Our brand sells toys for children of eight and up, and a contract factory makes them. We want a small indoor quadcopter in a cage, shaped like a ball, for beginners who will fly it into walls, ceilings and people. It must steer away from obstacles on its four sides, hold its height when the sticks are released, flip on command, and show coloured light on every side.

It works with our existing 2.4 GHz handset, which is not part of this job. The battery is charged outside the toy on our USB lead for single 3.7 V lithium cells, which takes a keyed two-pole plug of 3 mm pitch. Parents open the battery cover for every charge, with a small cross-head screwdriver. Rooms are dry, at 5 to 40 °C. The toy must pass EN 71-1 and IEC 62115.

| Need | Target or limit |
|---|---|
| Volume | 100,000 a year |
| Size, for the shelf box | at most 175 mm across, 125 mm high |
| Flying mass with battery | 72 g |
| Battery power in hover | at most 21 W |
| Hover time | 5.4 min |
| Thrust on a full battery | at least 1.4 times the weight |
| Flat wall, floor or ceiling | cannot touch a blade |
| Jammed propeller | power off within 0.2 s |
| Obstacle seen | wall at 0.4 m, floor at 0.25 m |
| Battery cover | opens only with a tool; stays shut under a 30 N pull, down on its floor or outward on its side |
| Drop | 1 m onto a hard floor, still flies |
| Factory cost without handset | at most 9 US dollars |

**Design reasoning**

**What flight and falls ask for**

1. *Load cases.* I expect 83 g: cages 23, light ring 3, body mouldings 20, motors 12, cell 13, the rest 12. Leads and small board parts add about 3 g. Without these, hover asks about 22.5 g of each of four propellers, since the arms block an estimated 8 % of the thrust. A 1 m fall brings 0.083 × 9.81 × 1 = 0.8 J, on one foot or on the ball's widest edge. The battery cover sees 30 N, far more than any flight load.

**Four rotors inside a ball**

2. *Four fixed-pitch propellers, driven directly.* Variable pitch would need a linkage and a servo at every rotor. Fixed propellers steer by speed alone. The motors stand on a 61 mm square, on the diagonals. The struts and eyes take the main axes, so struts and blades keep apart.

3. *A fixed cage.* A cage that turns freely on gimbals would roll along walls well, but it needs rings and pivots inside the ball, and the mass is already too high.

4. *155 mm across, not 175.* At 175 mm the propellers could grow from 46 to 56 mm, and the cages and ring by about 7 g. Torque goes with thrust times diameter: 0.95 × 90/83 × 56/46 = 1.25 mN m. Heat in each 0.345 ohm winding rises from 1.4 W at 2 A to 2.3 W at 2.6 A. The air takes only 0.2 W less, so the larger ball flies no longer.

5. *Brushed coreless motors, 7 × 20 mm.* Hover takes 0.95 mN m at 28,800 rpm, against 1.4 rated and 3 at the current limit. A gear stage would cut the current and the heat in the windings, but adds mass, noise and wear. Brushless motors would last longer, but need four three-phase controllers, which the 9 dollar aim rules out.

6. *A 500 mAh, 30C cell.* It can give 15 A; full throttle takes about 12.9 A on a full charge. Hover takes 5.9 A at 3.3 V. With the leads counted, a 600 mAh cell would give about 5.5 minutes, but it adds 2.6 g and takes hover from about 23 to 24 W, further over the limit. The smaller cell flies too short, so it must grow to 600 mAh or more, and its bay with it, sized once the cages are settled.

**A lattice that leaves a mould without slides**

7. *Two cages split at the waist.* Blade tips reach a radius of 66.1 mm, and the nearest brace is about 5 mm further out. Each brace starts inside the wider hoop and ends outside the narrower one, so core and cavity can close on each other in every window. The hoops have 2° on the faces where the steel slides shut. Two-plate moulds then suffice, which serves the cost aim.

8. *Polypropylene.* It bends before it breaks. In ABS the cages would weigh 23 × 1.05/0.905 = 27 g.

9. *The light ring is also the bumper.* It stands 2 mm outside the first hoop. Its 0.7 mm flange is clamped between the cages, and a strip of 16 lamps lies behind it.

**Landing loads past the motors**

10. *Legs beside the motors.* Four legs on a 76 mm square run up into sockets of the body, 10.6 mm outside the motor axes. One screw in each leg joins basket, lower shell and upper shell.

11. *Two shells with hollow arms.* The seam lies at 36 mm above the floor. The upper shell's sleeve grips the 7.0 mm can in a 6.9 mm bore, and its lip takes the thrust. A ledge in the lower shell takes the can's weight in a landing. Motor leads run inside the arms.

**Seeing walls with one receiver**

12. *Four infrared eyes fire in turn, and one receiver listens.* A receiver at each eye would add parts and signal leads. Instead, a cone in the clear dome's crown throws echoes from all sides down onto one receiver. Its face slopes at 40°, so a level ray meets it at 50° from the normal, beyond polystyrene's limit of about 39°, and is wholly reflected. The price is signal: an estimated fifth of the echo arrives. A fifth eye looks down, with its own receiver behind a hole in the belly. The eye tubes are soft and opaque.

**A battery cover opened for every charge**

13. *Cap and floor in one door.* A tab holds the far end, a captive M1.6 screw in a brass insert the near end, and two claws hook behind the upper shell. A thread-forming screw would wear its plastic hole. With 30 N at mid-floor, the bending moment is 30 × 24 × 22.4/46.4 = 350 N mm. A plain 0.8 mm floor would see about 130 MPa. Four lengthwise ribs up to 4 mm would bring that to about 28 MPa, still close to what polypropylene stands. Eight bring it to 350 × 2.6/59 = 15 MPa, for 0.4 g more.

14. *Two screws from the cell's bay* go through pillars and the board into the upper shell, one toward each end of the door, so that a pull on the door does not open the seam.

**Board, leads and stopping**

15. *One round board above the cell, with its sockets facing down.* Motor plugs carry 9 A, the battery plug 15 A. The side eyes' leads lie in the struts, where hooks keep them. The battery socket hangs on a flying lead, so that it can be plugged outside the body. A barometer under open-celled foam holds the height.

16. *Jam detection by current.* A motor takes about 3.2 A at full throttle and is limited to 6.2 A. A fixed trip at 4 A would miss a jam at low throttle, under 4 A × 0.385 ohm = 1.5 V on the motor. So the trip follows the voltage: it is half of what the motor would draw at a standstill, and at most 4 A. In hover that is 0.5 × 2.3 V/0.385 ohm = 3 A, against 2 A drawn. More than this for 0.1 s stops all four.

**Making, at 100,000 a year**

- Cages, shells, door, propellers, light ring: injection-moulded polypropylene. Only the ring needs slides, four small ones for its arches.
- Light dome: moulded polystyrene. Polycarbonate is tougher but dearer, and the cage shields the dome.
- Eye tubes: moulded TPE. Power button: moulded ABS.
- Board: FR4, reflowed, its leaded parts soldered afterwards. Foam pads: die cut.
- Bought: motors, cell, lamps, receivers, light strip, switch, connectors, 24 screws of 1.4 × 6, door screw and insert.

**Assembly and service**

1. Lay the upper shell on its back; drop in the dome with its foam pad, then the board, and drive two screws.
2. Lay on the ring with its strip. Snap in four eyes and plug in eyes and strip.
3. Press in the motors and plug them in. Push on the button.
4. Fit insert and downward eye to the lower shell, plug in the eye, close the body, and drive two screws from the bay.
5. Screw on the basket through its legs, turn over, and screw down the eye hoods.
6. Press on the propellers by hand of rotation, then fit the upper cage with eight screws from below.
7. Plug in the cell, tuck the plugs above the bay, lay in the cell and shut the door.

For a new propeller, only the upper cage comes off.

**Check against the brief**

- Volume: not shown yet. The processes suit it, but the moulds' cavities and the assembly time have to be worked out with the factory.
- Size: met, 155 mm across and 111.4 mm high, against 175 and 125.
- Mass: missed, about 83 g, or 86 g with leads, against 72 g. Cages and body mouldings would have to lose a third, and I doubt that they would then survive a fall.
- Hover power: missed. With the leads' weight the cell gives 0.5 Ah/4.8 min = 6.2 A; at its nominal 3.7 V that is 23 W. With these motors, driven directly, only less weight cures this, so I ask the buyer: may the toy reach 89 g and 24 W, and somewhat more with closer cages?
- Hover time: missed. 0.5 Ah/5.9 A = 5.1 min, about 4.8 with the leads, and that empties the cell.
- Thrust: to be tested on a bench before tools are cut. The estimate is 147 g × 0.92/86 g = 1.6 on a full cell, but only 1.2 at 3.5 V, so flips want a fresh charge. At 89 g the full cell gives 1.5, and closer cages lower that; even if they blocked no more air, 1.4 would allow only 147 g × 0.92/1.4 = 97 g.
- Flat surfaces and blades: to be tested in a crash. At rest the blades clear the nearest brace by about 5 mm.
- Jam stop: to be tested, at low throttle as well as full. It is set to 0.1 s, with a trip that falls with the motor's voltage.
- Obstacles: to be tested; estimates are 0.5 m for a wall and 0.3 m for the floor.
- Height hold, flips, steering away from obstacles and evenness of the light: to be tested.
- Handset and USB lead: to be tried with yours. The aerial is cut for 2.4 GHz, and the cell's keyed two-pole plug has the 3 mm pitch.
- Battery cover: tool access met by the captive cross-head screw; the 30 N pull is to be tested. The floor ribs see about half of what polypropylene stands. For the outward pull, the claws and the skirt behind which they hook have still to be worked out.
- Drop: to be tested.
- Rooms at 5 to 40 °C: to be tested at both ends. Polypropylene turns brittle toward 0 °C, so its grade must be chosen for falls at 5 °C; at 40 °C the sleeves must still grip the motors.
- EN 71-1 and IEC 62115: missed as drawn, and to be tested once the cages are closer. A child's finger passes the cage windows and the basket's open underside, and the jam stop acts only after contact. The windows must shrink, and the basket must close in round the body, until no finger reaches a blade; the size of the gaps has to be worked out, and costs mass and some thrust.
- Cost: not costed; parts, moulds and assembly have to be priced against the 9 dollars before release. Brushed motors, slideless cage moulds and the polystyrene dome serve it.

The model below has neither the closer cages nor the larger cell yet. The cages' windows and open underside hold up its release, and so do the larger cell and the buyer's answer that it waits for.

design.py (build123d, millimetres) builds the pieces and their assembly, and ends with product, the parts list, where each made piece names the folder of its shop programs. Its other words: bodies: what moves as one, the first standing still; joins: how the copies of a body hold; joints: a tree, each at 0 in the pose drawn; holds_by: the pair that keeps a setting, or hand, or load; flexible: thin and springy; stops: copies that meet at the end of a range; cables: drawn only; order: each copy with the way it comes from, and how far; show: about six seconds of the product at work; in_place: wound, tied or threaded where it sits; yearly: how many are made in a year; spec: the ratings, loads, sizes and flows of such a product; turn: leaves its place by turning; drives: what moves each axis; balances: it walks, flies, swims or balances. Part 1 of 2:

FILE: design.py
"""A toy quadcopter in a lattice cage, with a light ring and five infrared eyes."""
import math
from collections import namedtuple
from functools import cache

from build123d import *
from build123d.topology import SkipClean


DRAFT = 0.6  # degrees, on walls and bosses
CORE_DRAFT = 0.8  # degrees, where the piece shrinks onto pins and rims
SHUT_OFF = 2  # degrees, on the hoops, along whose faces core and cavity slide shut
WALL = 0.8
STATIONS = (0, 90, 180, 270)  # eyes, struts and main meridians
DIAGONALS = (225, 315, 45, 135)  # arms, motors and feet: front left, front right, rear right, rear left

# Thread-forming screws 1.4 x 6, with two diameters of full thread or more in each boss
SCREW_D, SCREW_L, SCREW_TIP, HEAD_D, HEAD_H = 1.4, 6, 1.1, 2.7, 1.15
PILOT_D, CLEAR_D, COUNTERBORE_D, BOSS_D, GRIP = 1.1, 1.6, 3, 3.2, 1.2
# The door is opened for every charge: its captive screw, M1.6 x 7, goes into a brass insert.
# The thread is driven once through a lip in the door, which then keeps the screw by its neck
DOOR_SCREW_D, DOOR_SCREW_L, DOOR_THREAD_L, DOOR_NECK_D, DOOR_HEAD_D, DOOR_HEAD_H = 1.6, 7, 2.8, 1.1, 3.2, 1.3
LIP_D, LIP_T, INSERT_D, INSERT_L = 1.3, 1.2, 2.6, 3

# Light ring and eyes
RING_R, RING_IN, RING_Z0, RING_Z1, RING_WALL, RING_EDGE = 77.5, 73.4, 31.5, 37.4, 0.7, 0.9
ARCH_IN, ARCH_OUT, ARCH_BACK = 3.2, 4.2, 74.9
EYE_Z, EYE_D, EYE_L, EYE_FRONT = 40.6, 6.2, 12, 77.3
EAR_SPAN, EAR_W, EAR_T, EYE_SEAT_L, EYE_SQUEEZE = 7.6, 3, 1.4, 2.4, 0.1
CATCH_BARB, CATCH_RAMP, EYE_SLIDE = 0.55, 2, 4.1  # an eye slides outward past two catches in its hood
LAMP_D, LAMP_H, LAMP_LEGS, LAMP_AT, LAMP_SEAT_L, EYE_BORE = 3, 5.2, 2.5, 2, 2.5, 4.2  # T-1 lamp body
BOOT_D = 4  # an opaque boot over the lamp's rim and base keeps its stray light from the receivers
STRIP_R, STRIP_T, STRIP_Z, STRIP_W, STRIP_LAMPS, STRIP_LAMP = 75.7, 0.25, 32.5, 4, 16, (0.9, 2, 2)

# Cages. A hoop: outer radius at its base, height of its base, width, height.
# A tier of braces: angle from valley to peak, thickness, valley and peak as (radius, height), bow outward and upward.
Hoop = namedtuple("Hoop", "r z w h")
Tier = namedtuple("Tier", "angle d valley peak out up")
DOME_Z, DOME_IN, DOME_OUT = 37, 72.6, 74.4
DOME_HOOPS = (
    Hoop(75.4, RING_Z1, 1.3, 1.2),
    Hoop(69.9, 60, 1.2, 3.1),
    Hoop(59.3, 81, 1.7, 3),
    Hoop(45, 95.8, 1.9, 2.4),
    Hoop(28.4, 105, 1.8, 1.7),
    Hoop(12.6, 108.9, 1.5, 1.4),
)
DOME_TIERS = (
    Tier(11.25, 1.6, (73.8, 38.3), (69.9, 62), 0.7, 0),
    Tier(22.5, 1.9, (68.8, 62.5), (59.1, 82.4), 2.1, 0),
    Tier(22.5, 1.7, (57.7, 83.2), (44.5, 96.8), 1.6, 0),
    Tier(22.5, 1.5, (43.4, 97.2), (27.8, 105.9), 0, 0.7),
    Tier(45, 1.3, (27.3, 106), (11.9, 109.6), 0, 0.6),
)
MERIDIAN_W, POST_W, POST_ANGLE, WEB = 3.9, 3.6, 22.5, 1
GUSSET_FOOT, GUSSET_TOP, GUSSET_H = 6.6, 4.3, 3.3  # half widths and height, where a meridian leaves the first hoop
SADDLE, SADDLE_Z = ((-0.1, -0.1), (1.3, -0.07), (1.65, 0.8)), ((55, 60.3), (77, 84.5), (92.5, 99.6), (102.5, 106.9))  # (height over the rib's back, inset from its edge)
PORTAL_W, PORTAL_R, PORTAL_Z = 4.7, (72.5, 74.5), (45, 46.6)  # carries a meridian over an eye
CAGE_SCREW_R, CAGE_BOSS_D, CAGE_PILOT_DEPTH = 70.6, 2.9, 6

# The basket is drawn bottom up, as it lies in its mould: its heights count downward from the floor.
RIM_R, RIM_TOP = 74.6, RING_Z1 - RING_WALL
BOWL_HOOPS = (Hoop(RIM_R, -32.4, 0.8, 1.4), Hoop(67.5, -14.7, 1.6, 2.6), Hoop(57.4, -5.7, 2.6, 1.6))
BOWL_TIERS = (
    Tier(22.5, 1.7, (73.4, -31.9), (67.4, -13.9), 2, 0),
    Tier(22.5, 1.4, (66.2, -13.1), (56.5, -5.1), 0, 1.3),
)
BOWL_POST, BOWL_POST_W, BOWL_POST_T, BOWL_TUBE_D = ((72.6, -31.6), (70.2, -23.5), (66.1, -14.3)), 5.2, 1.6, 4.4  # inner face, rim to hoop
BOWL_TUBE_END = ((68.2, -17.5), (73.2, -30.1))  # the slope on which a screw tube ends inside its post
HEEL, HEEL_W = ((66.2, -14.9), (66.4, -14.2), (67.9, -14.2), (69.6, -16), (69.75, -22), (69.2, -22)), 5.8  # blends two braces into a post
BOWL_RIB, BOWL_RIB_W, BOWL_RIB_T = ((66.1, -13.8), (61.2, -8.8), (56, -5.3)), 2.6, 1.05
LUG_W, LUG_R = 3, RING_R - RING_WALL - 0.15  # carry the light strip and centre the ring
FOOT_XY, FOOT_D, FOOT_H, LEG_D, LEG_TOP, LEG_FLOOR = 38, 6, 7.5, 4.9, 30, 1
EYE_SCREW, EYE_SEAT_Z, EYE_BOSS_TIP, EYE_BOSS_WAIST = (69.5, 7.2), 33.4, 24.6, 28
CRADLE_X, CRADLE_Y, CRADLE_Z = 68.4, 2.1, (29.6, 38.6)
STRIP_NOTCH_W, STRIP_NOTCH_Z = 2.8, 33

# Body: a round tub with the battery tunnel across it
TUB_R, TUNNEL_L, TUNNEL_W, TUNNEL_CORNER, TUB_EDGE, TUB_BLEND = 22.3, 52.6, 28, 2.5, 1.3, 2
FLOOR_Z, SEAM_Z, TOP_Z = 7, 36, 45
ARM_W, ARM_Z0, ARM_Z1, ARM_EDGE, ARM_ROOT, ARM_BLEND, HAUNCH = 6, 31, 43, 1.2, 18, 0.8, 6.2
MOTOR_XY, HOLDER_D, HOLDER_TOP, HOLDER_LIP, HOLDER_MOUTH, HOLDER_ROOM = 30.5, 9.9, 49.5, 0.7, 4.4, 8.1
SIDE_SLOTS, SLOT_W, SLOT_Z, CUP_Z, CUP_SLOT_Z, LEDGE_D = (90, 270), 1.6, 41.5, 25.2, 32.6, 5.6
OUTRIGGER_W, OUTRIGGER_TOP, SOCKET_D, SOCKET_Z, SOCKET_BORE = 4, 38.2, 6.3, 28.8, 3.5
STRUT_W, STRUT_Z, HOOK_X, HOOK_L, HOOK_REACH = 4.2, 41, 46, 2.6, 1.6
HOOD_X, HOOD_W, HOOD_TOP, HOOD_Z, EYE_TUBE_D, HOOD_EDGE = (59.5, 64, 71.8), 9.8, 45.6, (40.2, 37), 4.9, 0.6
DOOR_X, DOOR_END, DOOR_GAP, DOOR_SCREW_X, DOOR_POST_W = -22, 23.3, 0.15, -22.4, 4.4
TAB_L, TAB_W, TAB_T, TRAY_X, TRAY_CELLS = 1.75, 17, 1.2, -21, (2, 7)  # the door's tab, and its ribbed tray under the cell
CLAW_Y, CLAW_T, CLAW_H, CLAW_BACK = 9.6, 1.4, 3, -22.3  # hook the door's cap behind the upper shell's skirt
CELL_Z, DECK_Z, BRIDGES, BRIDGE_RIB, STOP_Y = 11, 19.8, ((-20.9, -10), (10.4, 17.6)), 2, 10.2
BEAM_T, BEAM_Z, APRON_W, TROUGH_H = 1.1, 15.2, 6.4, 3.5
DOWN_EYE_Y, DOWN_EYE_Z = -17.4, 1.6
SIGHT_AT, SIGHT_D = (7.6, -16.4), 4.6  # lets the floor's echo up to its receiver
BAYONET, BAYONET_W, BAYONET_ROOF = 30, 10, 1.1  # degrees each side of x for the keyways and the ears
VENT_X, VENT_Y, VENT = (6, 8.4), 16.4, (1.2, 3.4)  # for the barometer
MOTOR_R, FOOT_R = MOTOR_XY * math.sqrt(2), FOOT_XY * math.sqrt(2)
BAY_W = TUNNEL_W - 2 * WALL - 0.6

# Light dome
LENS_R, LENS_Z, LENS_WALL, FACETS, FACET_ROWS = 17, 44, 0.85, 20, (0, 17, 34, 50, 66, 80)
FLANGE_R, FLANGE_T, LENS_LEG_W = 19.2, 0.9, 3
# A well under the crown, whose conical floor throws the echoes from all sides down on the receiver by total reflection
WELL_R, WELL_Z, WELL_TIP_R, CONE_Z, CONE_ANGLE = 4, 55.1, 0.3, 56.2, 40

# Drives: 7 x 20 coreless motors with a shaft of 1, and propellers pressed on
CAN_D, CAN_L, SHAFT_D, SHAFT_L, BUSH_D, BUSH_H, PRESS, CAN_PRESS = 7, 20, 1, 5, 2.2, 0.6, 0.05, 0.1
CAN_TOP, CAN_SEAT_L, CAN_RIB_ARC = HOLDER_TOP - HOLDER_LIP, 2.6, 20
PROP_D, PROP_Z, HUB_D, HUB_Z, HUB_WAIST = 46, 54, 4.8, (-3.8, 3.6), 2.3
# A blade's stations: radius, half chord seen from above, pitch angle, thickness, thickness of the trailing edge. Its section is an aerofoil
BLADE = ((1, 1.9, 33, 1, 0.65), (5, 2.9, 28, 0.95, 0.65), (10, 3.9, 21, 0.85, 0.65), (15, 4.2, 16, 0.8, 0.6),
         (19.5, 3.6, 13.5, 0.75, 0.4), (22.2, 1.9, 12, 0.6, 0.3), (PROP_D / 2, 0.5, 11, 0.5, 0.3))  # the trailing edge stays blunt so that it fills
BLADE_TAIL = ((-1, 0), (-0.75, 0.6), (-0.3, 1))  # place on the chord; thickness there, from 0 at the trailing edge to 1 at the thickest
BLADE_NOSE = ((0.25, 1), (0.7, 0.92), (0.93, 0.6))  # place on the chord; share of the thickness there
CAMBER, DROOP = 0.03, 0.035
BLADE_ANGLES = (28, -42, 64, 18)
HANDS = (-1, 1, -1, 1)  # 1 turns anticlockwise, seen from above

# Electrics
BOARD_R, BOARD_FLAT, BOARD_L, BOARD_W, BOARD_CORNER, BOARD_T, BOARD_Z = 20.5, 19.9, 44.4, 20, 2, 0.8, 37.5
BOARD_TOP = BOARD_Z + BOARD_T
BOARD_SCREWS = [(x, y) for x in (-19.3, 19.3) for y in (-7, 7)]
# Two of the board's screws come up from the cell's bay through pillars of the lower shell, and close the body at the door's two ends
PILLARS = (BOARD_SCREWS[0], BOARD_SCREWS[3])
PILLAR_D, PILLAR_FLOOR, PILLAR_WEB_H = 4.5, 1, 8
CELL, CELL_X, CELL_LEAD_Z = (42, 25, 7.5), 1.8, 13.6  # a 752540 pouch with 2 more for its protection circuit
PAD_CORNER, CELL_PAD, CELL_PAD_X, BARO_PAD, BARO_DENT = 1, (6, 20, 2), 14, (5, 5, 4), 0.7
BARO_R, BARO_ANGLE, BARO_H, AERIAL_AT, AERIAL_L = 17.7, 245, 1, (-6.5, 16.8), 29
SWITCH_W, SWITCH_H, STEM_D, STEM_OUT, STROKE, LATCHED = 5.8, 4.5, 2.8, 4, 1.5, 1
BUTTON_Y, BUTTON_D, BUTTON_WALL, BUTTON_GRIP, BUTTON_PLAY = 17, 4.2, 0.9, 2, 0.25
COLLAR_D, COLLAR_GAP, OVERTRAVEL = 5.6, 0.4, 0.6  # the button's collar clears the floor, and its tip stands proud at full stroke
RECEIVER, RECEIVER_LENS, RECEIVER_HEEL, RECEIVER_LEGS, RECEIVER_X, LEG_PITCH = (6.95, 5, 2.8), 2, 4, 11, 5.3, 2.54  # Minicast package
FLOOR_RECEIVER, FLOOR_RECEIVER_AT, FLOOR_RECEIVER_TURN = (3.95, 3.95, 0.8), (7, -15.9), 25  # Belobog package
# A connector: poles, pitch, its socket's length, width and thickness, and how far the plug stands out
Connector = namedtuple("Connector", "poles pitch l w h out")
MOTOR_PLUG, CELL_PLUG = Connector(2, 2, 6, 6, 4, 3), Connector(2, 3, 9, 8, 4.5, 6)  # BT2.0, BT3.0
EYE_PLUG, STRIP_PLUG = Connector(2, 1, 4.2, 4, 2.9, 1.2), Connector(3, 1, 4.2, 5, 2.9, 1.2)  # SH
PLUG_GRIP, SOCKET_WALL = 0.04, 0.4
# A port faces down from the board: its direction and distance from the centre, and its offset to the left
Port = namedtuple("Port", "angle out left")
MOTOR_PORTS = [Port(a, 15.2, 0) for a in DIAGONALS]
EYE_PORTS = [Port(0, 16, 0), Port(90, 10.6, 0), Port(180, 15.3, -3.4), Port(270, 16, 0), Port(270, 10.6, 0)]
STRIP_PORT = Port(180, 15.3, 3.1)
# The cell's socket hangs on a flying lead from two holes in the board; plugged, the pair is tucked into a trough behind the door
PIGTAIL_X, PIGTAIL_TURN, PIGTAIL_BACK, PAIR_X, PAIR_Y = -4.6, 15.2, (-12, -9.2), -13.5, 6.2
THIN_WIRE, MOTOR_WIRE, CELL_WIRE = 0.6, 0.75, 1.5  # AWG 32, 26 and 22; the last two in silicone


def lean(height, angle=DRAFT):
    return abs(height) * math.tan(math.radians(angle))


def polar(r, angle, z=0):
    return Vector(r * math.cos(math.radians(angle)), r * math.sin(math.radians(angle)), z)


def radial(angle):
    """The upright plane through the main axis at that angle: x is the radius, y the height."""
    return Plane((0, 0, 0), x_dir=polar(1, angle), z_dir=polar(1, angle - 90))


def around(part, angles):
    return [part.rotate(Axis.Z, a) for a in angles]


def turned(profile, at=(0, 0), arc=360):
    """A body of revolution about an upright axis, from its (radius, height) corners."""
    with BuildPart() as body:
        with BuildSketch(Plane.XZ):
            with BuildLine():
                Polyline(*profile, close=True)
            make_face()
        revolve(axis=Axis.Z, revolution_arc=arc)
    return body.part.moved(Location((*tuple(at)[:2], 0)))


def pin(d, z0, z1, at=(0, 0), draft=DRAFT):
    """A round boss or hole, d across at z0; it narrows toward z1, or widens if the draft is negative."""
    return turned([(0, z0), (d / 2, z0), (d / 2 - lean(z1 - z0, draft), z1), (0, z1)], at)


def prism(plane, corners, depth, both=False):
    with BuildPart() as body:
        with BuildSketch(plane):
            with BuildLine():
                Polyline(*corners, close=True)
            make_face()
        extrude(amount=depth, dir=plane.z_dir, both=both)
    return body.part


def block(x0, x1, width, z0, z1, y=0, corner=0, draft=DRAFT):
    """A rib or box of these sizes at z0; it narrows toward z1, or widens if the draft is negative."""
    if draft < 0:
        more = lean(z1 - z0, -draft)
        return block(x0 - more, x1 + more, width + 2 * more, z1, z0, y, corner, -draft)
    with BuildPart() as body:
        with BuildSketch():
            RectangleRounded(x1 - x0, width, corner) if corner else Rectangle(x1 - x0, width)
        extrude(amount=abs(z1 - z0), taper=draft)
    return body.part.moved(Location(((x0 + x1) / 2, y, z0), (0 if z1 > z0 else 180, 0, 0)))


def channel(x0, x1, width, z0, z1, edge):
    """A bar along x, width across at z0, drafted toward z1 and rounded there."""
    with BuildPart() as body:
        with BuildSketch(Plane.YZ.offset(x0)) as section:
            far = width / 2 - lean(z1 - z0)
            with BuildLine():
                Polyline((-width / 2, z0), (width / 2, z0), (far, z1), (-far, z1), close=True)
            make_face()
            fillet(section.vertices().sort_by(lambda v: abs(v.Y - z1))[:2], edge)
        extrude(amount=x1 - x0, dir=(1, 0, 0))
    return body.part


def arch(r, z0, x0, x1):
    """A round-topped doorway along x about an eye's axis; its legs spread down to z0."""
    with BuildPart() as body:
        with BuildSketch(Plane.YZ.offset(x0)):
            with BuildLine():
                top = CenterArc((0, EYE_Z), r, SHUT_OFF, 180 - 2 * SHUT_OFF)
                foot = (top @ 0).X + lean((top @ 0).Y - z0, SHUT_OFF)
                Polyline(top @ 1, (-foot, z0), (foot, z0), top @ 0)
            make_face()
        extrude(amount=x1 - x0, dir=(1, 0, 0))
    return body.part


def pilot(z, way, at, depth):
    """The cored hole of a thread-forming screw, with its lead-in, from the face at z."""
    return turned([(0, z), (SCREW_D / 2, z), (PILOT_D / 2 + lean(2, CORE_DRAFT), z + way * 0.25), (PILOT_D / 2 - lean(depth - 2.25, CORE_DRAFT), z + way * depth), (0, z + way * depth)], at)


# ---- Cages

def hoop_corners(hoop):
    """Outer base corner and inner top corner: the parting line runs along these two."""
    return (hoop.r, hoop.z), (hoop.r - hoop.w - lean(hoop.h, SHUT_OFF), hoop.z + hoop.h)


def hoop_round(hoop):
    return 0.55 * min(hoop.w, hoop.h)


def hoop_body(hoop):
    """A hoop of leaf section: round on its outer shoulder and under its inner side."""
    base, top = hoop_corners(hoop)
    with BuildPart() as body:
        with BuildSketch(Plane.XZ) as section:
            Polygon(base, (top[0] + hoop.w, top[1]), top, (base[0] - hoop.w, base[1]), align=None)
            by_diagonal = section.vertices().sort_by(lambda v: v.X * hoop.h + v.Y * hoop.w)
            fillet([by_diagonal[0], by_diagonal[-1]], hoop_round(hoop))
        revolve(axis=Axis.Z, revolution_arc=45)
    return body.part


def brace_line(tier):
    """Valley, middle and peak of a brace, and the level direction across it."""
    start, end = polar(tier.valley[0], 0, tier.valley[1]), polar(tier.peak[0], tier.angle, tier.peak[1])
    across = (end - start).cross(Vector(0, 0, 1)).normalized()
    upward = across.cross(end - start).normalized()
    return start, (start + end) / 2 + across * tier.out + upward * tier.up, end, across


def bent_bar(points, section, over):
    """A section, drawn with x toward the outside of the bend, carried along the arc through three points and over mm past its ends."""
    path = Edge.make_three_point_arc(*points)
    axis = Axis(path.arc_center, (points[1] - points[0]).cross(points[2] - points[1]))
    extra = math.degrees(over / path.radius)
    face = Plane(points[0], x_dir=points[0] - path.arc_center, z_dir=path % 0) * section
    return Solid.revolve(face.rotate(axis, -extra), math.degrees(path.length / path.radius) + 2 * extra, axis)


def zigzag(rising, angle):
    """A rising half wave and its mirror images, from an eye to a diagonal."""
    falling = rising.mirror(Plane.XZ)
    return [falling.rotate(Axis.Z, (k + 1) * angle) if k % 2 else rising.rotate(Axis.Z, k * angle) for k in range(round(45 / angle))]


def braces(tier, lower, upper):
    """Round braces. Each starts inside the lower hoop and ends outside the upper one, so that core and cavity reach all of it."""
    (r0, z0), (r1, z1) = hoop_corners(lower)[1], hoop_corners(upper)[0]
    low, high = lower.z + 0.1, z1 + upper.h + 2
    room = [(r0 + 2, low), (r0 + 2, z0), (r0, z0), (r0 - lean(high - z0, SHUT_OFF), high), (r1 - 2, high), (r1 - 2, z1), (r1, z1), (r1 + lean(z1 - low, SHUT_OFF), low)]
    section = Face(Wire.make_circle(tier.d / 2)).rotate(Axis.Z, 140)
    return zigzag(turned(room, arc=tier.angle) & bent_bar(brace_line(tier)[:3], section, 4), tier.angle)


def rib(line, angle, width, thick, over=0):
    """A rib of D section in an upright plane; line is three (radius, height) points of its flat inner face."""
    a, b = (0, -width / 2), (0, width / 2)
    section = Face(Wire([Edge.make_three_point_arc(a, (thick, 0), b), Edge.make_line(b, a)]))
    return bent_bar([polar(r, angle, z) for r, z in line], section, over)


def behind(line, angle, width, proud=0.0):
    """What lies behind a rib's inner face, or up to proud mm into the rib."""
    path = Edge.make_three_point_arc(*(polar(r, angle, z) for r, z in line))
    return Solid.make_cylinder(path.radius + proud, width, Plane(path.arc_center - polar(width / 2, angle + 90), x_dir=polar(-1, angle), z_dir=polar(1, angle + 90)))


def fin(angle, r0, r1, z0, z1, thick=WEB, y=0):
    """A radial web that is thinnest at z0."""
    return block(r0, r1, thick, z0, z1, y, draft=-DRAFT).rotate(Axis.Z, angle)


def dome_line(z0, z1):
    low, high = (math.asin((z - DOME_Z) / DOME_IN) for z in (z0, z1))
    return [(DOME_IN * math.cos(a), DOME_Z + DOME_IN * math.sin(a)) for a in (low, (low + high) / 2, high)]


def eighth(z0=-60, z1=130, r=0):
    return turned([(r, z0), (90, z0), (90, z1), (r, z1)], arc=45)


def all_round(part):
    """A whole cage from the eighth between an eye and a diagonal."""
    with SkipClean():
        quarter = part.fuse(part.mirror(Plane.XZ), glue=True)
        return quarter.fuse(*around(quarter, STATIONS[1:]), glue=True)


MERIDIAN = dome_line(EYE_Z + ARCH_IN, DOME_Z + DOME_IN)
DOME_POST = dome_line(RING_Z1, DOME_HOOPS[1].z + 2)


def portal_wall(inner=PORTAL_R[0]):
    """The leaning wall that the portals are cut from."""
    outer, top = PORTAL_R[1], PORTAL_Z[1]
    tilt = lean(top - RING_Z1, SHUT_OFF)
    return turned([(inner, RING_Z1), (outer, RING_Z1), (outer - 2 * tilt, top), (inner - tilt, top)], arc=45)


def portal():
    """The frame that carries a meridian and two braces over an eye."""
    z0, z1 = PORTAL_Z
    front = [(0, RING_Z1), (PORTAL_W - lean(z1 - RING_Z1), RING_Z1), (PORTAL_W, z1), (ARCH_IN + 0.5, z0), (0, z0)]
    return prism(Plane.YZ.offset(PORTAL_R[0] - 2), front, 5) & portal_wall()


def gusset():
    """Spreads a meridian into the first hoop, in front of the two braces that start there."""
    hoop = DOME_HOOPS[1]
    (r, z), over = hoop_corners(hoop)[1], GUSSET_H + 0.5
    front = prism(Plane.YZ.offset(r - 2), [(0, z - 2), (GUSSET_FOOT, z - 2), (GUSSET_FOOT, z - 0.5), (GUSSET_TOP, z + GUSSET_H), (0, z + GUSSET_H)], 5)
    wings = front & turned([(r, z), (r + 0.4, z - 1.8), (hoop.r - 0.2, z - 1.8), (r + 0.3, z + over), (r - lean(over, SHUT_OFF), z + over)], arc=45)
    return wings + (block(r - 0.65, r + 0.1, 2 * GUSSET_TOP - 0.6, z + GUSSET_H, z - 0.3, draft=0) & eighth())


def saddle(hoop, span, angle=0, width=MERIDIAN_W):
    """Fills a rib's shoulders where a hoop and its braces cross them."""
    side = [(x, width / 2 - inset) for x, inset in SADDLE]
    section = Face(Wire.make_polygon([*side, *((x, -y) for x, y in reversed(side))]))
    r, z = hoop.r, hoop.z
    room = turned([(0, z - 6), (r + lean(6, SHUT_OFF), z - 6), (r, z), (r - 0.3, z + 0.1), (r - 0.8, z + 5), (0, z + 5)], arc=45)
    return bent_bar([polar(r, angle, z) for r, z in dome_line(*span)], section, 0) & room


def dome_eighth():
    first, screw, thick = DOME_HOOPS[1], polar(CAGE_SCREW_R, POST_ANGLE), DOME_OUT - DOME_IN
    post_room = behind(DOME_POST, POST_ANGLE, 2 * POST_W, 0.3)
    with BuildPart() as cage:
        add(rib(MERIDIAN, 0, MERIDIAN_W, thick, 0.5) & eighth())
        add([saddle(hoop, span) for hoop, span in zip(DOME_HOOPS[1:], SADDLE_Z)])
        add([hoop_body(hoop) for hoop in DOME_HOOPS])
        add(rib(DOME_POST, POST_ANGLE, POST_W, thick, 1) & eighth(RING_Z1, first.z + first.h - 0.3, first.r - first.w + 0.2))
        for tier, lower, upper in zip(DOME_TIERS, DOME_HOOPS, DOME_HOOPS[1:]):
            add(braces(tier, lower, upper))
        add(pin(CAGE_BOSS_D, RING_Z1, first.z + 1.5, screw, -DRAFT) & post_room)
        add(fin(POST_ANGLE, CAGE_SCREW_R, DOME_OUT, RING_Z1, first.z) & post_room)
        add([portal(), gusset(), saddle(first, SADDLE_Z[0], POST_ANGLE, POST_W)])
        add(pilot(RING_Z1, 1, screw, CAGE_PILOT_DEPTH), mode=Mode.SUBTRACT)
        add(arch(ARCH_IN, RING_Z0, HOOD_X[1], RING_R), mode=Mode.SUBTRACT)
        add(block(ARCH_BACK - 0.15, RING_R, 2 * ARCH_OUT + 0.6, RING_Z0, EYE_Z, draft=0), mode=Mode.SUBTRACT)
    return cage.part


@cache
def make_upper_cage():
    with BuildPart() as cage:
        add(all_round(dome_eighth()), clean=False)
    return cage.part


def foot_bore(grow=0.0):
    return pin(COUNTERBORE_D + grow, LEG_FLOOR - LEG_TOP - grow / 2, 1, polar(FOOT_R, 45), -DRAFT)


def post_bore(grow=0.0):
    return pin(COUNTERBORE_D + grow, GRIP - RING_Z1 - grow / 2, BOWL_HOOPS[1].z + 2, polar(CAGE_SCREW_R, POST_ANGLE), -DRAFT)


def eye_boss():
    """Takes one screw of a sensor hood; a web ties it to the rim."""
    (x, y), inner = EYE_SCREW, hoop_corners(BOWL_HOOPS[0])[1][0]
    with BuildPart() as boss:
        add([pin(BOSS_D, -EYE_BOSS_WAIST, -z, EYE_SCREW, 1.2) for z in (EYE_SEAT_Z, EYE_BOSS_TIP)])
        add(fin(0, x, inner - 0.1, -EYE_SEAT_Z, 1.5 - EYE_BOSS_WAIST, y=y))
        add(pilot(-EYE_SEAT_Z, 1, EYE_SCREW, EYE_SEAT_Z - EYE_BOSS_TIP - 1.2), mode=Mode.SUBTRACT)
    return boss.part


def cradle():
    """One of the two ribs that an eye lies on; it steps down under the light ring."""
    (z0, z1), (inner, edge) = CRADLE_Z, hoop_corners(BOWL_HOOPS[0])[1]
    with BuildPart() as seat:
        add(fin(0, CRADLE_X, RING_IN - 0.3, -z1, -z0, y=CRADLE_Y))
        add(fin(0, inner - 1, inner + 0.3, -RIM_TOP, edge + 0.5, WALL, CRADLE_Y))
        with Locations((CRADLE_X, 0, -EYE_Z)):
            Cylinder(EYE_D / 2, 2 * EYE_L, rotation=(0, 90, 0), mode=Mode.SUBTRACT)
    return seat.part


def leg():
    """Foot and leg in one tube, widest where it passes the inner hoop."""
    waist, top, foot = BOWL_HOOPS[2].z + 0.5, LEG_D / 2, FOOT_D / 2
    return turned([(0, -LEG_TOP), (top - 0.3, -LEG_TOP), (top, 0.3 - LEG_TOP), (top + lean(LEG_TOP - FOOT_H), -FOOT_H), (foot, -FOOT_H),
                   (foot, waist), (foot - lean(waist), -0.3), (foot - 0.35, 0), (0, 0)], polar(FOOT_R, 45))


def bowl_eighth():
    rim, screw, foot = BOWL_HOOPS[0], polar(CAGE_SCREW_R, POST_ANGLE), polar(FOOT_R, 45)
    inner, edge = hoop_corners(rim)[1]
    with BuildPart() as cage:
        add(turned([(inner + lean(RIM_TOP + edge, CORE_DRAFT), -RIM_TOP), (rim.r - lean(RIM_TOP + rim.z, CORE_DRAFT), -RIM_TOP), (rim.r, rim.z), (rim.r - 0.05, edge - 0.3), (rim.r - 0.35, edge), (inner, edge)], arc=45))
        add([block(RIM_R - 0.3, LUG_R, LUG_W, rim.z, -RING_Z0).rotate(Axis.Z, a) & eighth() for a in (0, POST_ANGLE, 45)])
        add(block(inner - 1, RING_R, STRIP_NOTCH_W, -STRIP_NOTCH_Z, -RING_Z1, draft=-DRAFT), mode=Mode.SUBTRACT)
        add([eye_boss(), cradle(), fin(POST_ANGLE, CAGE_SCREW_R + 1, inner + 0.3, -RIM_TOP, edge - 0.3, 1.4)])
        add(rib(BOWL_POST, POST_ANGLE, BOWL_POST_W, BOWL_POST_T))
        add(pin(BOWL_TUBE_D, -RING_Z1, BOWL_HOOPS[1].z - 1, screw, -DRAFT) & prism(radial(POST_ANGLE), [*BOWL_TUBE_END, *((r, -EYE_Z) for r, _ in BOWL_TUBE_END[::-1])], BOWL_POST_W, both=True))
        add([*(hoop_body(hoop) for hoop in BOWL_HOOPS[1:]), *(rib(BOWL_RIB, a, BOWL_RIB_W, BOWL_RIB_T) & eighth() for a in (0, 45))])
        add(leg() & eighth())
        for tier, lower, upper in zip(BOWL_TIERS, BOWL_HOOPS, BOWL_HOOPS[1:]):
            add(braces(tier, lower, upper))
        add(prism(radial(POST_ANGLE), HEEL, HEEL_W, both=True) & block(FOOT_R, RING_R, HEEL_W, BOWL_HOOPS[1].z + 1, -LEG_TOP, draft=SHUT_OFF).rotate(Axis.Z, POST_ANGLE))
        add([foot_bore(), post_bore()], mode=Mode.SUBTRACT)
        add([pin(CLEAR_D, -RING_Z1, 3 - LEG_TOP, at, 0) for at in (screw, foot)], mode=Mode.SUBTRACT)
    return cage.part


@cache
def make_lower_cage():
    with BuildPart() as cage:
        add(all_round(bowl_eighth()), clean=False)
    return cage.part


def arch_back():
    """Drafted ring that bounds the arches of the light ring, behind and in front."""
    top, low = EYE_Z + ARCH_OUT + 1, RING_Z1 - RING_WALL + 0.1
    return turned([(ARCH_BACK + 0.1, low), (RING_R - 0.22, low), (RING_R - 0.22 - lean(top - low), top), (ARCH_BACK + 0.1 + lean(top - low), top)])


@cache
def make_light_ring():
    tilt, inner = lean(RING_Z1 - RING_Z0), RING_R - RING_WALL
    with BuildPart() as ring:
        with BuildSketch(Plane.XZ) as section:
            Polygon((inner, RING_Z0), (RING_R, RING_Z0), (RING_R - tilt, RING_Z1), (RING_IN, RING_Z1), (RING_IN, RIM_TOP), (inner - tilt, RIM_TOP), align=None)
            fillet(section.vertices().group_by(Axis.Y)[-1].sort_by(Axis.X)[-1], RING_EDGE)
        revolve(axis=Axis.Z)
        hood = arch(ARCH_OUT, RING_Z0, RING_IN, RING_R + 1) & arch_back().rotate(Axis.Z, 45)
        add(around(hood - arch(ARCH_IN, RING_Z1, RING_IN, RING_R + 1), STATIONS))
    return ring.part


# ---- Body

@cache
def tub(z, inset=0.0):
    """The body's skin from the seam to its top or floor at z; with an inset, the room inside it."""
    end = z - math.copysign(inset, z - SEAM_Z)
    seam = Plane((0, 0, SEAM_Z), x_dir=(1, 0, 0), z_dir=(0, 0, z - SEAM_Z))
    with BuildPart() as body:
        with BuildSketch(seam) as plan:
            Circle(TUB_R - inset)
            RectangleRounded(TUNNEL_L - 2 * inset, TUNNEL_W - 2 * inset, TUNNEL_CORNER - inset)
            fillet(plan.vertices().sort_by(lambda v: abs(v.X))[:4], TUB_BLEND + inset)
        extrude(amount=abs(end - SEAM_Z))
        draft(body.faces().sort_by(Axis.Z)[1:-1], seam, DRAFT)
        fillet(body.faces().sort_by(lambda f: abs(f.center().Z - end))[0].edges(), TUB_EDGE - inset)
    return body.part


def off_seam(edge):
    return abs(edge.center().Z - SEAM_Z) > 0.1


def notch(grow=0.0):
    """The gate under a strut, which a tongue of the lower shell closes."""
    return block(TUB_R - 3, TUNNEL_L, STRUT_W + 2 * grow, SEAM_Z, STRUT_Z + grow)


def tongue(station):
    """Rises from the seam into the gate under a strut, and locates the shells on each other."""
    if station in (0, 180):
        room = block(WALL - TUNNEL_L / 2, TUNNEL_L / 2 - WALL, TUNNEL_W, SEAM_Z, TOP_Z, draft=-DRAFT)
    else:
        room = pin(2 * (TUB_R - WALL), SEAM_Z, TOP_Z, draft=-DRAFT)
    return (tub(TOP_Z) & notch(-0.1).rotate(Axis.Z, station)) - room


def motor_slots(z0, z1, angles):
    return [block(CAN_D / 2 - 0.2, HOLDER_D, SLOT_W, z0, z1, draft=-DRAFT).rotate(Axis.Z, a).moved(Pos(MOTOR_R, 0)) for a in angles]


def sleeve_bore():
    """Three slotted jaws grip the can's front. Two ribs under the side slots grip it in the sleeve's closed foot,
    which is stiff enough to hold it when warm. The lip takes the thrust; the cup's ledge holds the other end."""
    bore, grip, foot = (CAN_D - CAN_PRESS) / 2, CAN_TOP - CAN_SEAT_L, SLOT_Z - CAN_SEAT_L
    seat = turned([(bore + 0.6, foot - 1.8), (bore, foot), (bore, SLOT_Z), (bore + 0.6, SLOT_Z)], arc=CAN_RIB_ARC)
    with BuildPart() as core:
        add(turned([(0, SEAM_Z), (bore + 0.45, SEAM_Z), (bore + 0.3, grip - 0.8), (bore, grip), (bore, CAN_TOP), (HOLDER_MOUTH / 2 + 0.1, CAN_TOP), (HOLDER_MOUTH / 2 - 0.1, HOLDER_TOP + 1), (0, HOLDER_TOP + 1)]))
        add(around(seat, [a - CAN_RIB_ARC / 2 for a in SIDE_SLOTS]), mode=Mode.SUBTRACT)
    return core.part.moved(Pos(MOTOR_R, 0))


def upper_arm():
    """Motor sleeve, with the outrigger and its peg that go into the lower shell over a foot."""
    with BuildPart() as arm:
        add(pin(HOLDER_D, SEAM_Z, HOLDER_TOP, (MOTOR_R, 0)))
        fillet(arm.edges().sort_by(Axis.Z)[-1], 0.6)
        add(block(MOTOR_R, FOOT_R + OUTRIGGER_W / 2, OUTRIGGER_W, SEAM_Z, OUTRIGGER_TOP, corner=OUTRIGGER_W / 2 - 0.1, draft=3))
        add(pin(SOCKET_BORE - 0.1, SEAM_Z, LEG_TOP + WALL, (FOOT_R, 0), 1.5))
        add(pilot(LEG_TOP + WALL, 1, (FOOT_R, 0), OUTRIGGER_TOP - LEG_TOP - 2 * WALL), mode=Mode.SUBTRACT)
        add([sleeve_bore(), *motor_slots(SLOT_Z, HOLDER_TOP + 1, (0, *SIDE_SLOTS))], mode=Mode.SUBTRACT)
    return arm.part


def hook_window(z0=STRUT_Z + WALL, z1=TOP_Z + 1):
    inner = STRUT_W / 2 - WALL
    return block(HOOK_X - HOOK_L / 2 - 0.3, HOOK_X + HOOK_L / 2 + 0.3, HOOK_REACH + 0.3, z0, z1, inner - (HOOK_REACH + 0.3) / 2, draft=-DRAFT)


def eye_counterbore(y, grow=0.0):
    return pin(COUNTERBORE_D + grow, EYE_SEAT_Z + GRIP - grow / 2, HOOD_TOP + 1, (EYE_SCREW[0], y), -DRAFT)


def strut_room(wall=WALL):
    return channel(TUB_R - 3, HOOD_X[0] + 2, STRUT_W - 2 * wall, STRUT_Z - 1.5, TOP_Z - wall, 0.3)


def hood_step(half_width=HOOD_W):
    """Cuts a hood's skirt back on the side of the strut."""
    (x0, x1, _), z = HOOD_X, HOOD_Z[0]
    return prism(Plane.XZ, [(x0 - 1, SEAM_Z), (x1 + 0.3, SEAM_Z), (x1, z), (x0 - 1, z)], half_width, both=True)


def eye_catches():
    """Two ramps on a hood's side walls, which close behind the eye's soft ears."""
    x, tip, wall = EYE_FRONT - EYE_L - 0.05, EAR_SPAN / 2 - CATCH_BARB, HOOD_W / 2 - WALL / 2
    with BuildPart() as catches:
        with BuildSketch(Plane.XY.offset(HOOD_TOP - WALL / 2)):
            Polygon((x, tip), (x, wall), (x - CATCH_RAMP - 0.6, wall), (x - 0.6, tip), align=None)
        extrude(amount=HOOD_TOP - WALL / 2 - HOOD_Z[1] - 1.5, dir=(0, 0, -1), taper=DRAFT)
        mirror(about=Plane.XZ)
    return catches.part


def sensor_hood():
    """Holds an eye by its ears between a fork and two catches; the screws in its two tubes go into the basket."""
    (x0, _, x2), z1, (screw_x, screw_y) = HOOD_X, HOOD_Z[1], EYE_SCREW
    fork = EYE_FRONT - EYE_L + EAR_T + 0.1
    with BuildPart() as hood:
        add(block(x0, x2, HOOD_W, z1, HOOD_TOP))
        fillet(hood.faces().sort_by(Axis.Z)[-1].edges(), HOOD_EDGE)
        add(block(x0 + WALL, x2 + 1, HOOD_W - 2 * WALL, z1, HOOD_TOP - WALL), mode=Mode.SUBTRACT)
        add(block(fork, fork + WALL, HOOD_W - WALL, z1 + 1, HOOD_TOP - 0.3, draft=-0.5) - arch((EYE_D - EYE_SQUEEZE) / 2, SEAM_Z, fork - 1, fork + 2))
        add(eye_catches())
        add(hood_step(), mode=Mode.SUBTRACT)
        for y in (-screw_y, screw_y):
            add([pin(EYE_TUBE_D, z1, z, (screw_x, y)) for z in (EYE_SEAT_Z, HOOD_TOP - 0.2)])
            add(block(screw_x - 1.4, screw_x + 1.4, 1.4, z1, HOOD_TOP - 0.7, math.copysign(HOOD_W / 2 + 0.2, y)))
            add([eye_counterbore(y), pin(CLEAR_D, EYE_SEAT_Z, EYE_Z, (screw_x, y), 0)], mode=Mode.SUBTRACT)
    return hood.part


@cache
def make_upper_shell():
    inner = STRUT_W / 2 - WALL
    with BuildPart() as shell:
        add(tub(TOP_Z))
        add(around(channel(ARM_ROOT, MOTOR_R - CAN_D / 2 - 0.1, ARM_W, SEAM_Z, ARM_Z1, ARM_EDGE) - pin(HOLDER_D - 1, SEAM_Z, HOLDER_TOP, (MOTOR_R, 0)), DIAGONALS))
        fillet(shell.edges(Select.NEW).filter_by(off_seam), ARM_BLEND)
        add(around(channel(TUB_R - 3, HOOD_X[0] + 0.5, STRUT_W, STRUT_Z, TOP_Z, 0.6), STATIONS))
        add(tub(TOP_Z, WALL), mode=Mode.SUBTRACT)
        add(around(channel(ARM_ROOT, MOTOR_R, ARM_W - 2 * WALL, SEAM_Z, ARM_Z1 - WALL, ARM_EDGE - WALL), DIAGONALS), mode=Mode.SUBTRACT)
        add(around(upper_arm(), DIAGONALS))
        add(around(sensor_hood(), STATIONS))
        add(around(strut_room(), STATIONS), mode=Mode.SUBTRACT)
        add(around(notch(), STATIONS), mode=Mode.SUBTRACT)
        # a hook under each window keeps the leads in the strut
        add(around(block(HOOK_X - HOOK_L / 2, HOOK_X + HOOK_L / 2, HOOK_REACH + 0.3, STRUT_Z, STRUT_Z + WALL, inner - (HOOK_REACH - 0.3) / 2), STATIONS))
        add(around(hook_window(), STATIONS), mode=Mode.SUBTRACT)
        add([pin(BOSS_D, BOARD_TOP, TOP_Z - 0.4, at, -DRAFT) for at in BOARD_SCREWS])
        add([pilot(BOARD_TOP, 1, at, TOP_Z - WALL - BOARD_TOP) for at in BOARD_SCREWS], mode=Mode.SUBTRACT)
        add(pin(2 * LENS_R + 0.3, SEAM_Z, TOP_Z + 1, draft=0), mode=Mode.SUBTRACT)
    return shell.part


def lower_arm(inset=0.0):
    """The arm's lower half, which dips beside the motor to let its leads out."""
    z0, z1, x = CUP_Z + inset, ARM_Z0 + inset, MOTOR_R - HAUNCH + inset
    with BuildPart() as arm:
        with BuildSketch(Plane.XZ) as side:
            Polygon((ARM_ROOT, SEAM_Z), (ARM_ROOT, z1), (x - 0.2, z1), (x, z0), (MOTOR_R, z0), (MOTOR_R, SEAM_Z), align=None)
            fillet(side.vertices().sort_by_distance((x, z1))[0], 1.6 + inset)
        extrude(amount=ARM_W, both=True)
        add(channel(ARM_ROOT, MOTOR_R, ARM_W - 2 * inset, SEAM_Z, z0 - 1, 0.5), mode=Mode.INTERSECT)
        sides = arm.edges().filter_by(lambda e: abs(e.center().Y) > 1 and ARM_ROOT + 0.1 < e.center().X < MOTOR_R - 0.1)
        fillet(sides.filter_by_position(Axis.Z, z0 + 0.1, SEAM_Z - 0.1), ARM_EDGE - inset)
    return arm.part


def cup_bore():
    ledge = CAN_TOP - CAN_L
    return turned([(0, SEAM_Z), (HOLDER_ROOM / 2, SEAM_Z), (HOLDER_ROOM / 2 - lean(SEAM_Z - ledge - 2), ledge + 2), (CAN_D / 2 + 0.04, ledge + 1.2), (CAN_D / 2 + 0.04, ledge), (LEDGE_D / 2, ledge), (LEDGE_D / 2 - 0.05, CUP_Z + WALL), (0, CUP_Z + WALL)], (MOTOR_R, 0))


def leg_socket():
    return turned([(0, SOCKET_Z - 1), (LEG_D / 2 + 0.1, SOCKET_Z - 1), (LEG_D / 2 + 0.08, LEG_TOP), (0, LEG_TOP)], (FOOT_R, 0))


def motor_cup():
    """Cup under a motor, and the outrigger that stands on a leg of the basket."""
    with BuildPart() as cup:
        add(block(MOTOR_R, FOOT_R, OUTRIGGER_W + WALL, SEAM_Z, LEG_TOP))
        add(block(MOTOR_R, FOOT_R, OUTRIGGER_W - WALL, SEAM_Z, LEG_TOP + WALL), mode=Mode.SUBTRACT)
        add([pin(HOLDER_D, SEAM_Z, CUP_Z, (MOTOR_R, 0)), pin(SOCKET_D, SEAM_Z, SOCKET_Z, (FOOT_R, 0))])
        add([cup_bore(), leg_socket(), pin(SOCKET_BORE + 0.1, SEAM_Z, LEG_TOP + WALL, (FOOT_R, 0), 1.5), pin(CLEAR_D, SOCKET_Z, SEAM_Z, (FOOT_R, 0), 0)], mode=Mode.SUBTRACT)
        add(motor_slots(CUP_SLOT_Z, CUP_Z - 1, SIDE_SLOTS), mode=Mode.SUBTRACT)
    return cup.part


def bay(grow=0.0):
    """The cell's room, open below and toward the door."""
    return block(-TUNNEL_L, DOOR_END, BAY_W + 2 * grow + 2 * lean(1), FLOOR_Z - 1, DECK_Z + grow)


def door_side(gap=0.0):
    """All that lies beyond the door's upright seam."""
    return prism(Plane.XZ, [(-TUNNEL_L, 0), (DOOR_X - gap + lean(SEAM_Z), 0), (DOOR_X - gap, SEAM_Z), (DOOR_X - gap, TOP_Z), (-TUNNEL_L, TOP_Z)], TUNNEL_W / 2 + 0.5, both=True)


DOOR_SEAT_Z = FLOOR_Z + DOOR_HEAD_H + 0.2
INSERT_Z = DOOR_SEAT_Z + DOOR_SCREW_L - DOOR_THREAD_L
DECK_TOP = DECK_Z + WALL
DOWN_EYE_BACK = DOWN_EYE_Z + EYE_L
DOWN_EYE_AT = Pos(0, DOWN_EYE_Y)


def bridges():
    """Each spans the bay over a foam pad. The first carries the trough for the cell's plug, the second a rib."""
    (x0, x1), (x2, _) = BRIDGES
    root, side = DECK_Z + WALL / 2, (CELL_PLUG.w + WALL) / 2 + 0.2
    trough = [block(x0 + 1.4, x1 - 0.2, WALL, root, DECK_Z + TROUGH_H, PAIR_Y + y) for y in (-side, side)]
    trough.append(block(x1 - 1, PAIR_X + CELL_PLUG.l - 2, CELL_PLUG.w - 2, DECK_Z, DECK_TOP, PAIR_Y))
    return [*(block(*span, BAY_W + 0.2, DECK_Z, DECK_TOP) for span in BRIDGES), *trough, block(x2 + 0.1, x2 + 0.1 + WALL, BAY_W + 0.8, root, DECK_Z + BRIDGE_RIB)]


def door_boss_core(grow=0.0):
    return pin(BOSS_D + grow, INSERT_Z + INSERT_L + 1 + WALL - grow / 2, SEAM_Z, (DOOR_SCREW_X, 0), -DRAFT)


def door_boss():
    """Takes the insert, and hangs on a beam across the doorway; the beam and its apron stop the cell's end."""
    root, x0, at = DECK_Z + WALL / 2, BRIDGES[0][0] + 0.05, (DOOR_SCREW_X, 0)
    with BuildPart() as boss:
        add([pin(2 * INSERT_D, root, z, at) for z in (INSERT_Z, DECK_TOP)])
        add([block(x0, x0 + BEAM_T, width, root, z) for width, z in ((BAY_W + 0.8, BEAM_Z), (APRON_W, INSERT_Z))])
        add([pin(INSERT_D, INSERT_Z, INSERT_Z + INSERT_L + 1, at), door_boss_core()], mode=Mode.SUBTRACT)
    return boss.part


def pillar_bore(at, grow=0.0):
    return pin(COUNTERBORE_D + grow, BOARD_Z - PILLAR_FLOOR + grow / 2, BEAM_Z - 1, at, -DRAFT)


def pillars():
    """They rise from the bridges to the board. The near one carries the doorway's beam round its bore; a web ties the far one to the side wall."""
    (near, (x, y)), root = PILLARS, DECK_Z + WALL / 2
    foot = PILLAR_D + 2 * lean(BOARD_Z - root)
    beam_side = block(DOOR_X - 1, BRIDGES[0][0] + BEAM_T, TUNNEL_W, root, BEAM_Z)
    web = block(y, TUNNEL_W / 2, WEB, DECK_Z, DECK_Z + PILLAR_WEB_H, -x).rotate(Axis.Z, 90) & tub(FLOOR_Z, WALL / 2)
    return [*(pin(foot, root, z, at) for at in PILLARS for z in (DECK_Z, BOARD_Z)), pin(foot, root, BEAM_Z, near) & beam_side, web]


def bayonet_mouth():
    """The downward eye's bore and keyways, up to the roof that takes a knock on it."""
    r, bore, reach = EYE_D / 2, (EYE_D - PRESS) / 2, EAR_SPAN / 2 + 0.3
    seat = turned([(0, FLOOR_Z - 1), (r + 0.15, FLOOR_Z - 1), (r + 0.1, DOWN_EYE_BACK - 3), (bore, DOWN_EYE_BACK - 2.5), (bore, DOWN_EYE_BACK), (0, DOWN_EYE_BACK)])
    return DOWN_EYE_AT * (seat + block(-reach, reach, EAR_W + 0.3, DOWN_EYE_BACK, FLOOR_Z - 1, draft=-DRAFT).rotate(Axis.Z, -BAYONET))


def bayonet_windows():
    """Windows in the roof leave the two ledges that the ears turn onto, and let the plug through."""
    reach, z0, z1 = EAR_SPAN / 2 + 0.3, DOWN_EYE_BACK - EAR_T - 0.1, DECK_Z
    swept = turned([(1, z0), (reach - 0.05, z0), (reach - 0.05 + lean(z1 - z0), z1), (1, z1)], arc=BAYONET + 10)
    home = block(-reach, reach, EAR_W + 0.3, z0, z1, draft=-DRAFT).rotate(Axis.Z, BAYONET)
    return DOWN_EYE_AT * (home + around(swept, (-10, 170)) + pin(EYE_BORE, z0, z1, draft=-DRAFT))

@cache
def make_lower_shell():
    inside = tub(FLOOR_Z, WALL / 2)
    with BuildPart() as shell:
        add(tub(FLOOR_Z))
        add(around(lower_arm() - pin(HOLDER_D - 1, SEAM_Z, CUP_Z - 1, (MOTOR_R, 0)), DIAGONALS))
        fillet(shell.edges(Select.NEW).filter_by(off_seam), ARM_BLEND)
        add(tub(FLOOR_Z, WALL), mode=Mode.SUBTRACT)
        add(around(motor_cup(), DIAGONALS))
        add(around(lower_arm(WALL) & block(ARM_ROOT, MOTOR_R - 1.5, ARM_W, CUP_Z, SEAM_Z, draft=0), DIAGONALS), mode=Mode.SUBTRACT)
        # battery bay with two walls, two end stops, two bridges and the door's boss, and the downward eye's bayonet
        for side in (-1, 1):
            add(block(DOOR_X, DOOR_END - lean(1.5), WALL + 0.6, FLOOR_Z + 0.5, DECK_TOP, side * (BAY_W / 2 + WALL / 2 - 0.25)) & inside)
            add(block(DOOR_END + 0.1, TUNNEL_L / 2, 1, FLOOR_Z + 0.5, DECK_Z - 2, side * STOP_Y) & inside)
        add(bridges())
        add(block(-BAYONET_W / 2, BAYONET_W / 2, EAR_SPAN + 0.6, FLOOR_Z + 0.5, DOWN_EYE_BACK + BAYONET_ROOF, DOWN_EYE_Y) & inside)
        add([bay(), door_side()], mode=Mode.SUBTRACT)
        add(door_boss())
        add(pillars())
        add([hole for at in PILLARS for hole in (pillar_bore(at), pin(CLEAR_D, SEAM_Z, BOARD_Z, at, 0))], mode=Mode.SUBTRACT)
        add([bayonet_mouth(), bayonet_windows()], mode=Mode.SUBTRACT)
        with BuildSketch(Plane.XY.offset(FLOOR_Z)):
            with Locations((0, BUTTON_Y)):
                Circle(BUTTON_D / 2 + BUTTON_PLAY)
            with Locations(SIGHT_AT):
                Circle(SIGHT_D / 2)
            with Locations([(side * x, VENT_Y) for x in VENT_X for side in (-1, 1)]):
                SlotOverall(VENT[1], VENT[0], rotation=90)
        extrude(amount=WALL, mode=Mode.SUBTRACT)
        add([tongue(a) for a in (0, 90, 270)])
    return shell.part


def door_counterbore(grow=0.0):
    return pin(DOOR_HEAD_D + 0.3 + grow, DOOR_SEAT_Z + grow / 2, FLOOR_Z - 1, (DOOR_SCREW_X, 0), -DRAFT)


def door_tray():
    """The door's floor, with the grid of ribs that stiffens it and carries the cell."""
    end, width, (columns, rows) = DOOR_END - DOOR_GAP, BAY_W - 0.4, TRAY_CELLS
    along, across = (end - TRAY_X - WALL) / columns, (width - WALL) / rows
    pocket = block((WALL - along) / 2, (along - WALL) / 2, across - WALL, CELL_Z, FLOOR_Z + WALL, corner=0.5)
    with BuildPart() as tray:
        add([block(DOOR_X - 1, end, width, FLOOR_Z, FLOOR_Z + WALL), block(TRAY_X, end, width, FLOOR_Z, CELL_Z)])
        with Locations(((TRAY_X + end) / 2, 0)):
            with GridLocations(along, across, columns, rows):
                add(pocket, mode=Mode.SUBTRACT)
    return tray.part


def door_claw(y):
    """A rib up the cap, whose tip stands behind the upper shell's skirt. The tip's outer face is an arc about the door's tab:
    it swings in freely, and cannot leave while the screw holds the door up."""
    skirt, root, top = WALL - TUNNEL_L / 2, FLOOR_Z + WALL / 2, SEAM_Z + CLAW_H
    swing = math.hypot(DOOR_END - skirt, SEAM_Z - FLOOR_Z) - 0.05
    with BuildPart() as claw:
        add(block(skirt, CLAW_BACK, CLAW_T, root, top, y))
        with Locations((DOOR_END, y, FLOOR_Z)):
            Cylinder(swing, 2 * CLAW_T, rotation=(90, 0, 0), mode=Mode.INTERSECT)
        add(block(skirt - WALL, CLAW_BACK, CLAW_T, root, SEAM_Z, y) & tub(FLOOR_Z, WALL / 2))
        add(block(CLAW_BACK - 1, TRAY_X + WALL / 2, WALL, root, CELL_Z - 0.2, y))
    return claw.part


@cache
def make_battery_door():
    """The tunnel's end cap and floor in one: a tab at the far end, one screw at the near end, and two claws at the cap's top."""
    end, tab, at = DOOR_END - DOOR_GAP, FLOOR_Z + WALL + 0.05, (DOOR_SCREW_X, 0)
    with BuildPart() as door:
        add(tub(FLOOR_Z))
        add(tub(FLOOR_Z, WALL), mode=Mode.SUBTRACT)
        add(door_side(DOOR_GAP), mode=Mode.INTERSECT)
        add([door_tray(), door_claw(-CLAW_Y), door_claw(CLAW_Y)])
        add(block(end - WALL / 2, end + TAB_L, TAB_W, tab, tab + TAB_T))
        add(block(WALL - TUNNEL_L / 2 - 0.1, DOOR_SCREW_X + DOOR_POST_W / 2 + 0.1, DOOR_POST_W, FLOOR_Z + 0.5, INSERT_Z, corner=0.6))
        # over the lip, the thread has room to back right out of the insert
        add([door_counterbore(), pin(LIP_D, FLOOR_Z, INSERT_Z, at, 0), pin(DOOR_SCREW_D + 0.2, DOOR_SEAT_Z + LIP_T, INSERT_Z, at, -DRAFT)], mode=Mode.SUBTRACT)
        add(tongue(180))
    return door.part


BARO_SEAT_Z = BOARD_TOP + BARO_H + BARO_PAD[2] - BARO_DENT


def facets(z0):
    """The room in the light dome: rows of flat facets that scatter the light."""
    r = LENS_R - LENS_WALL
    rows = [(r + lean(LENS_Z - z0, 1), z0)] + [(r * math.cos(math.radians(a)), LENS_Z + r * math.sin(math.radians(a))) for a in FACET_ROWS]
    rings = [[polar(radius, 360 * k / FACETS, z) for k in range(FACETS)] for radius, z in rows]
    sides = [(a[k - 1], a[k], b[k], b[k - 1]) for a, b in zip(rings, rings[1:]) for k in range(FACETS)]
    return Solid(Shell([Face(Wire.make_polygon(corners)) for corners in (*sides, rings[0], rings[-1])])).fix()


def well(grow=0.0):
    """The hollow of the dome's well, down to its cone."""
    r, top = WELL_R - LENS_WALL + grow, LENS_Z + LENS_R + 1
    rim = CONE_Z + lean(r - WELL_TIP_R, CONE_ANGLE) - grow
    return turned([(0, CONE_Z - grow), (WELL_TIP_R, CONE_Z - grow), (r - lean(top - rim), rim), (r, top), (0, top)])


@cache
def make_light_dome():
    """Its flange lies under the upper shell, keyed on the board's bosses; four legs stand on the board, and a short one holds the barometer's pad."""
    top = TOP_Z - WALL
    with BuildPart() as dome:
        with BuildSketch(Plane.XZ):
            with BuildLine():
                crown = RadiusArc((0, LENS_Z + LENS_R), (math.sqrt(LENS_R**2 - (top - LENS_Z) ** 2), top), LENS_R)
                Polyline(crown @ 1, (FLANGE_R, top), (FLANGE_R, top - FLANGE_T), (0, top - FLANGE_T), crown @ 0)
            make_face()
        revolve(axis=Axis.Z)
        add(facets(top - FLANGE_T - 1), mode=Mode.SUBTRACT)
        add(pin(2 * WELL_R, LENS_Z + LENS_R - LENS_WALL + 0.1, WELL_Z))
        add(well(), mode=Mode.SUBTRACT)
        add(around(fin(0, LENS_R + 0.3, LENS_R + 1.3, BOARD_TOP, top - 0.4, LENS_LEG_W), DIAGONALS))
        add(fin(BARO_ANGLE, BARO_R - 1.2, BARO_R + 1.2, BARO_SEAT_Z, top - 0.4, BARO_PAD[1] - 0.4))
        with Locations([(x, y, top) for x, y in BOARD_SCREWS]):
            Cylinder(BOSS_D / 2 + 0.25, 4, mode=Mode.SUBTRACT)
    return dome.part


@cache
def make_eye_tube():
    """A soft sleeve that narrows an infrared lamp's beam. It grips the lamp well back from its mouth, which gives way in a landing.
    Its ears are at z = 0, its mouth at the top."""
    r, seat = EYE_D / 2, LAMP_AT + 1
    with BuildPart() as tube:
        add(turned([(0, 0), (r, 0), (r, EAR_T + EYE_SEAT_L), (r - lean(EYE_L - EAR_T - EYE_SEAT_L), EYE_L - 0.3), (r - 0.35, EYE_L), (0, EYE_L)]))
        add(block(-EAR_SPAN / 2, EAR_SPAN / 2, EAR_W, 0, EAR_T, corner=0.5))
        add([pin(EYE_BORE, 0, seat), pin(LAMP_D - EYE_SQUEEZE, 0, EYE_L, draft=0), pin(EYE_BORE, EYE_L, seat + LAMP_SEAT_L)], mode=Mode.SUBTRACT)
    return tube.part


STEM_END = BOARD_Z - SWITCH_H - STEM_OUT
BUTTON_Z = FLOOR_Z - STROKE - OVERTRAVEL
BUTTON_L = STEM_END + BUTTON_GRIP - BUTTON_Z
COLLAR_Z = FLOOR_Z + WALL + COLLAR_GAP - BUTTON_Z


@cache
def make_power_button():
    """A long key cap on the switch's stem; its collar keeps it inside the floor."""
    seat, bore = BUTTON_L - BUTTON_GRIP, (STEM_D - PRESS) / 2
    with BuildPart() as button:
        add(pin(BUTTON_D, COLLAR_Z, 0))
        fillet(button.edges().sort_by(Axis.Z)[0], 0.6)
        add([pin(COLLAR_D, COLLAR_Z, COLLAR_Z + BUTTON_WALL), pin(STEM_D + 2 * BUTTON_WALL, BUTTON_L, COLLAR_Z, draft=-DRAFT)])
        add(turned([(0, BUTTON_L), (bore + 0.2, BUTTON_L), (bore, BUTTON_L - 0.3), (bore, seat), (bore - 0.1, seat), (bore - 0.1 - lean(seat), BUTTON_WALL), (0, BUTTON_WALL)]), mode=Mode.SUBTRACT)
    return button.part


# ---- Propellers

def blade_point(station, u, lift=0.0):
    """A point over the camber line; u is -1 at the trailing edge and 1 at the nose."""
    x, half, pitch = station[:3]
    return x, u * half, u * half * math.tan(math.radians(pitch)) + CAMBER * half * (1 - 2 * u**2) - DROOP * x + lift


def blade_section(station):
    """Round at the nose, thickest in the middle, and tapered to the trailing edge."""
    thick, edge = station[3:]
    walls = [(u, edge + share * (thick - edge)) for u, share in BLADE_TAIL] + [(u, share * thick) for u, share in BLADE_NOSE]
    back, face = ([blade_point(station, u, side * wall / 2) for u, wall in walls] for side in (1, -1))
    skin = Edge.make_spline([Vector(p) for p in (*back, blade_point(station, 1), *reversed(face))], parameters=list(range(2 * len(walls) + 1)))
    return Wire([skin, Edge.make_line(face[0], back[0])])
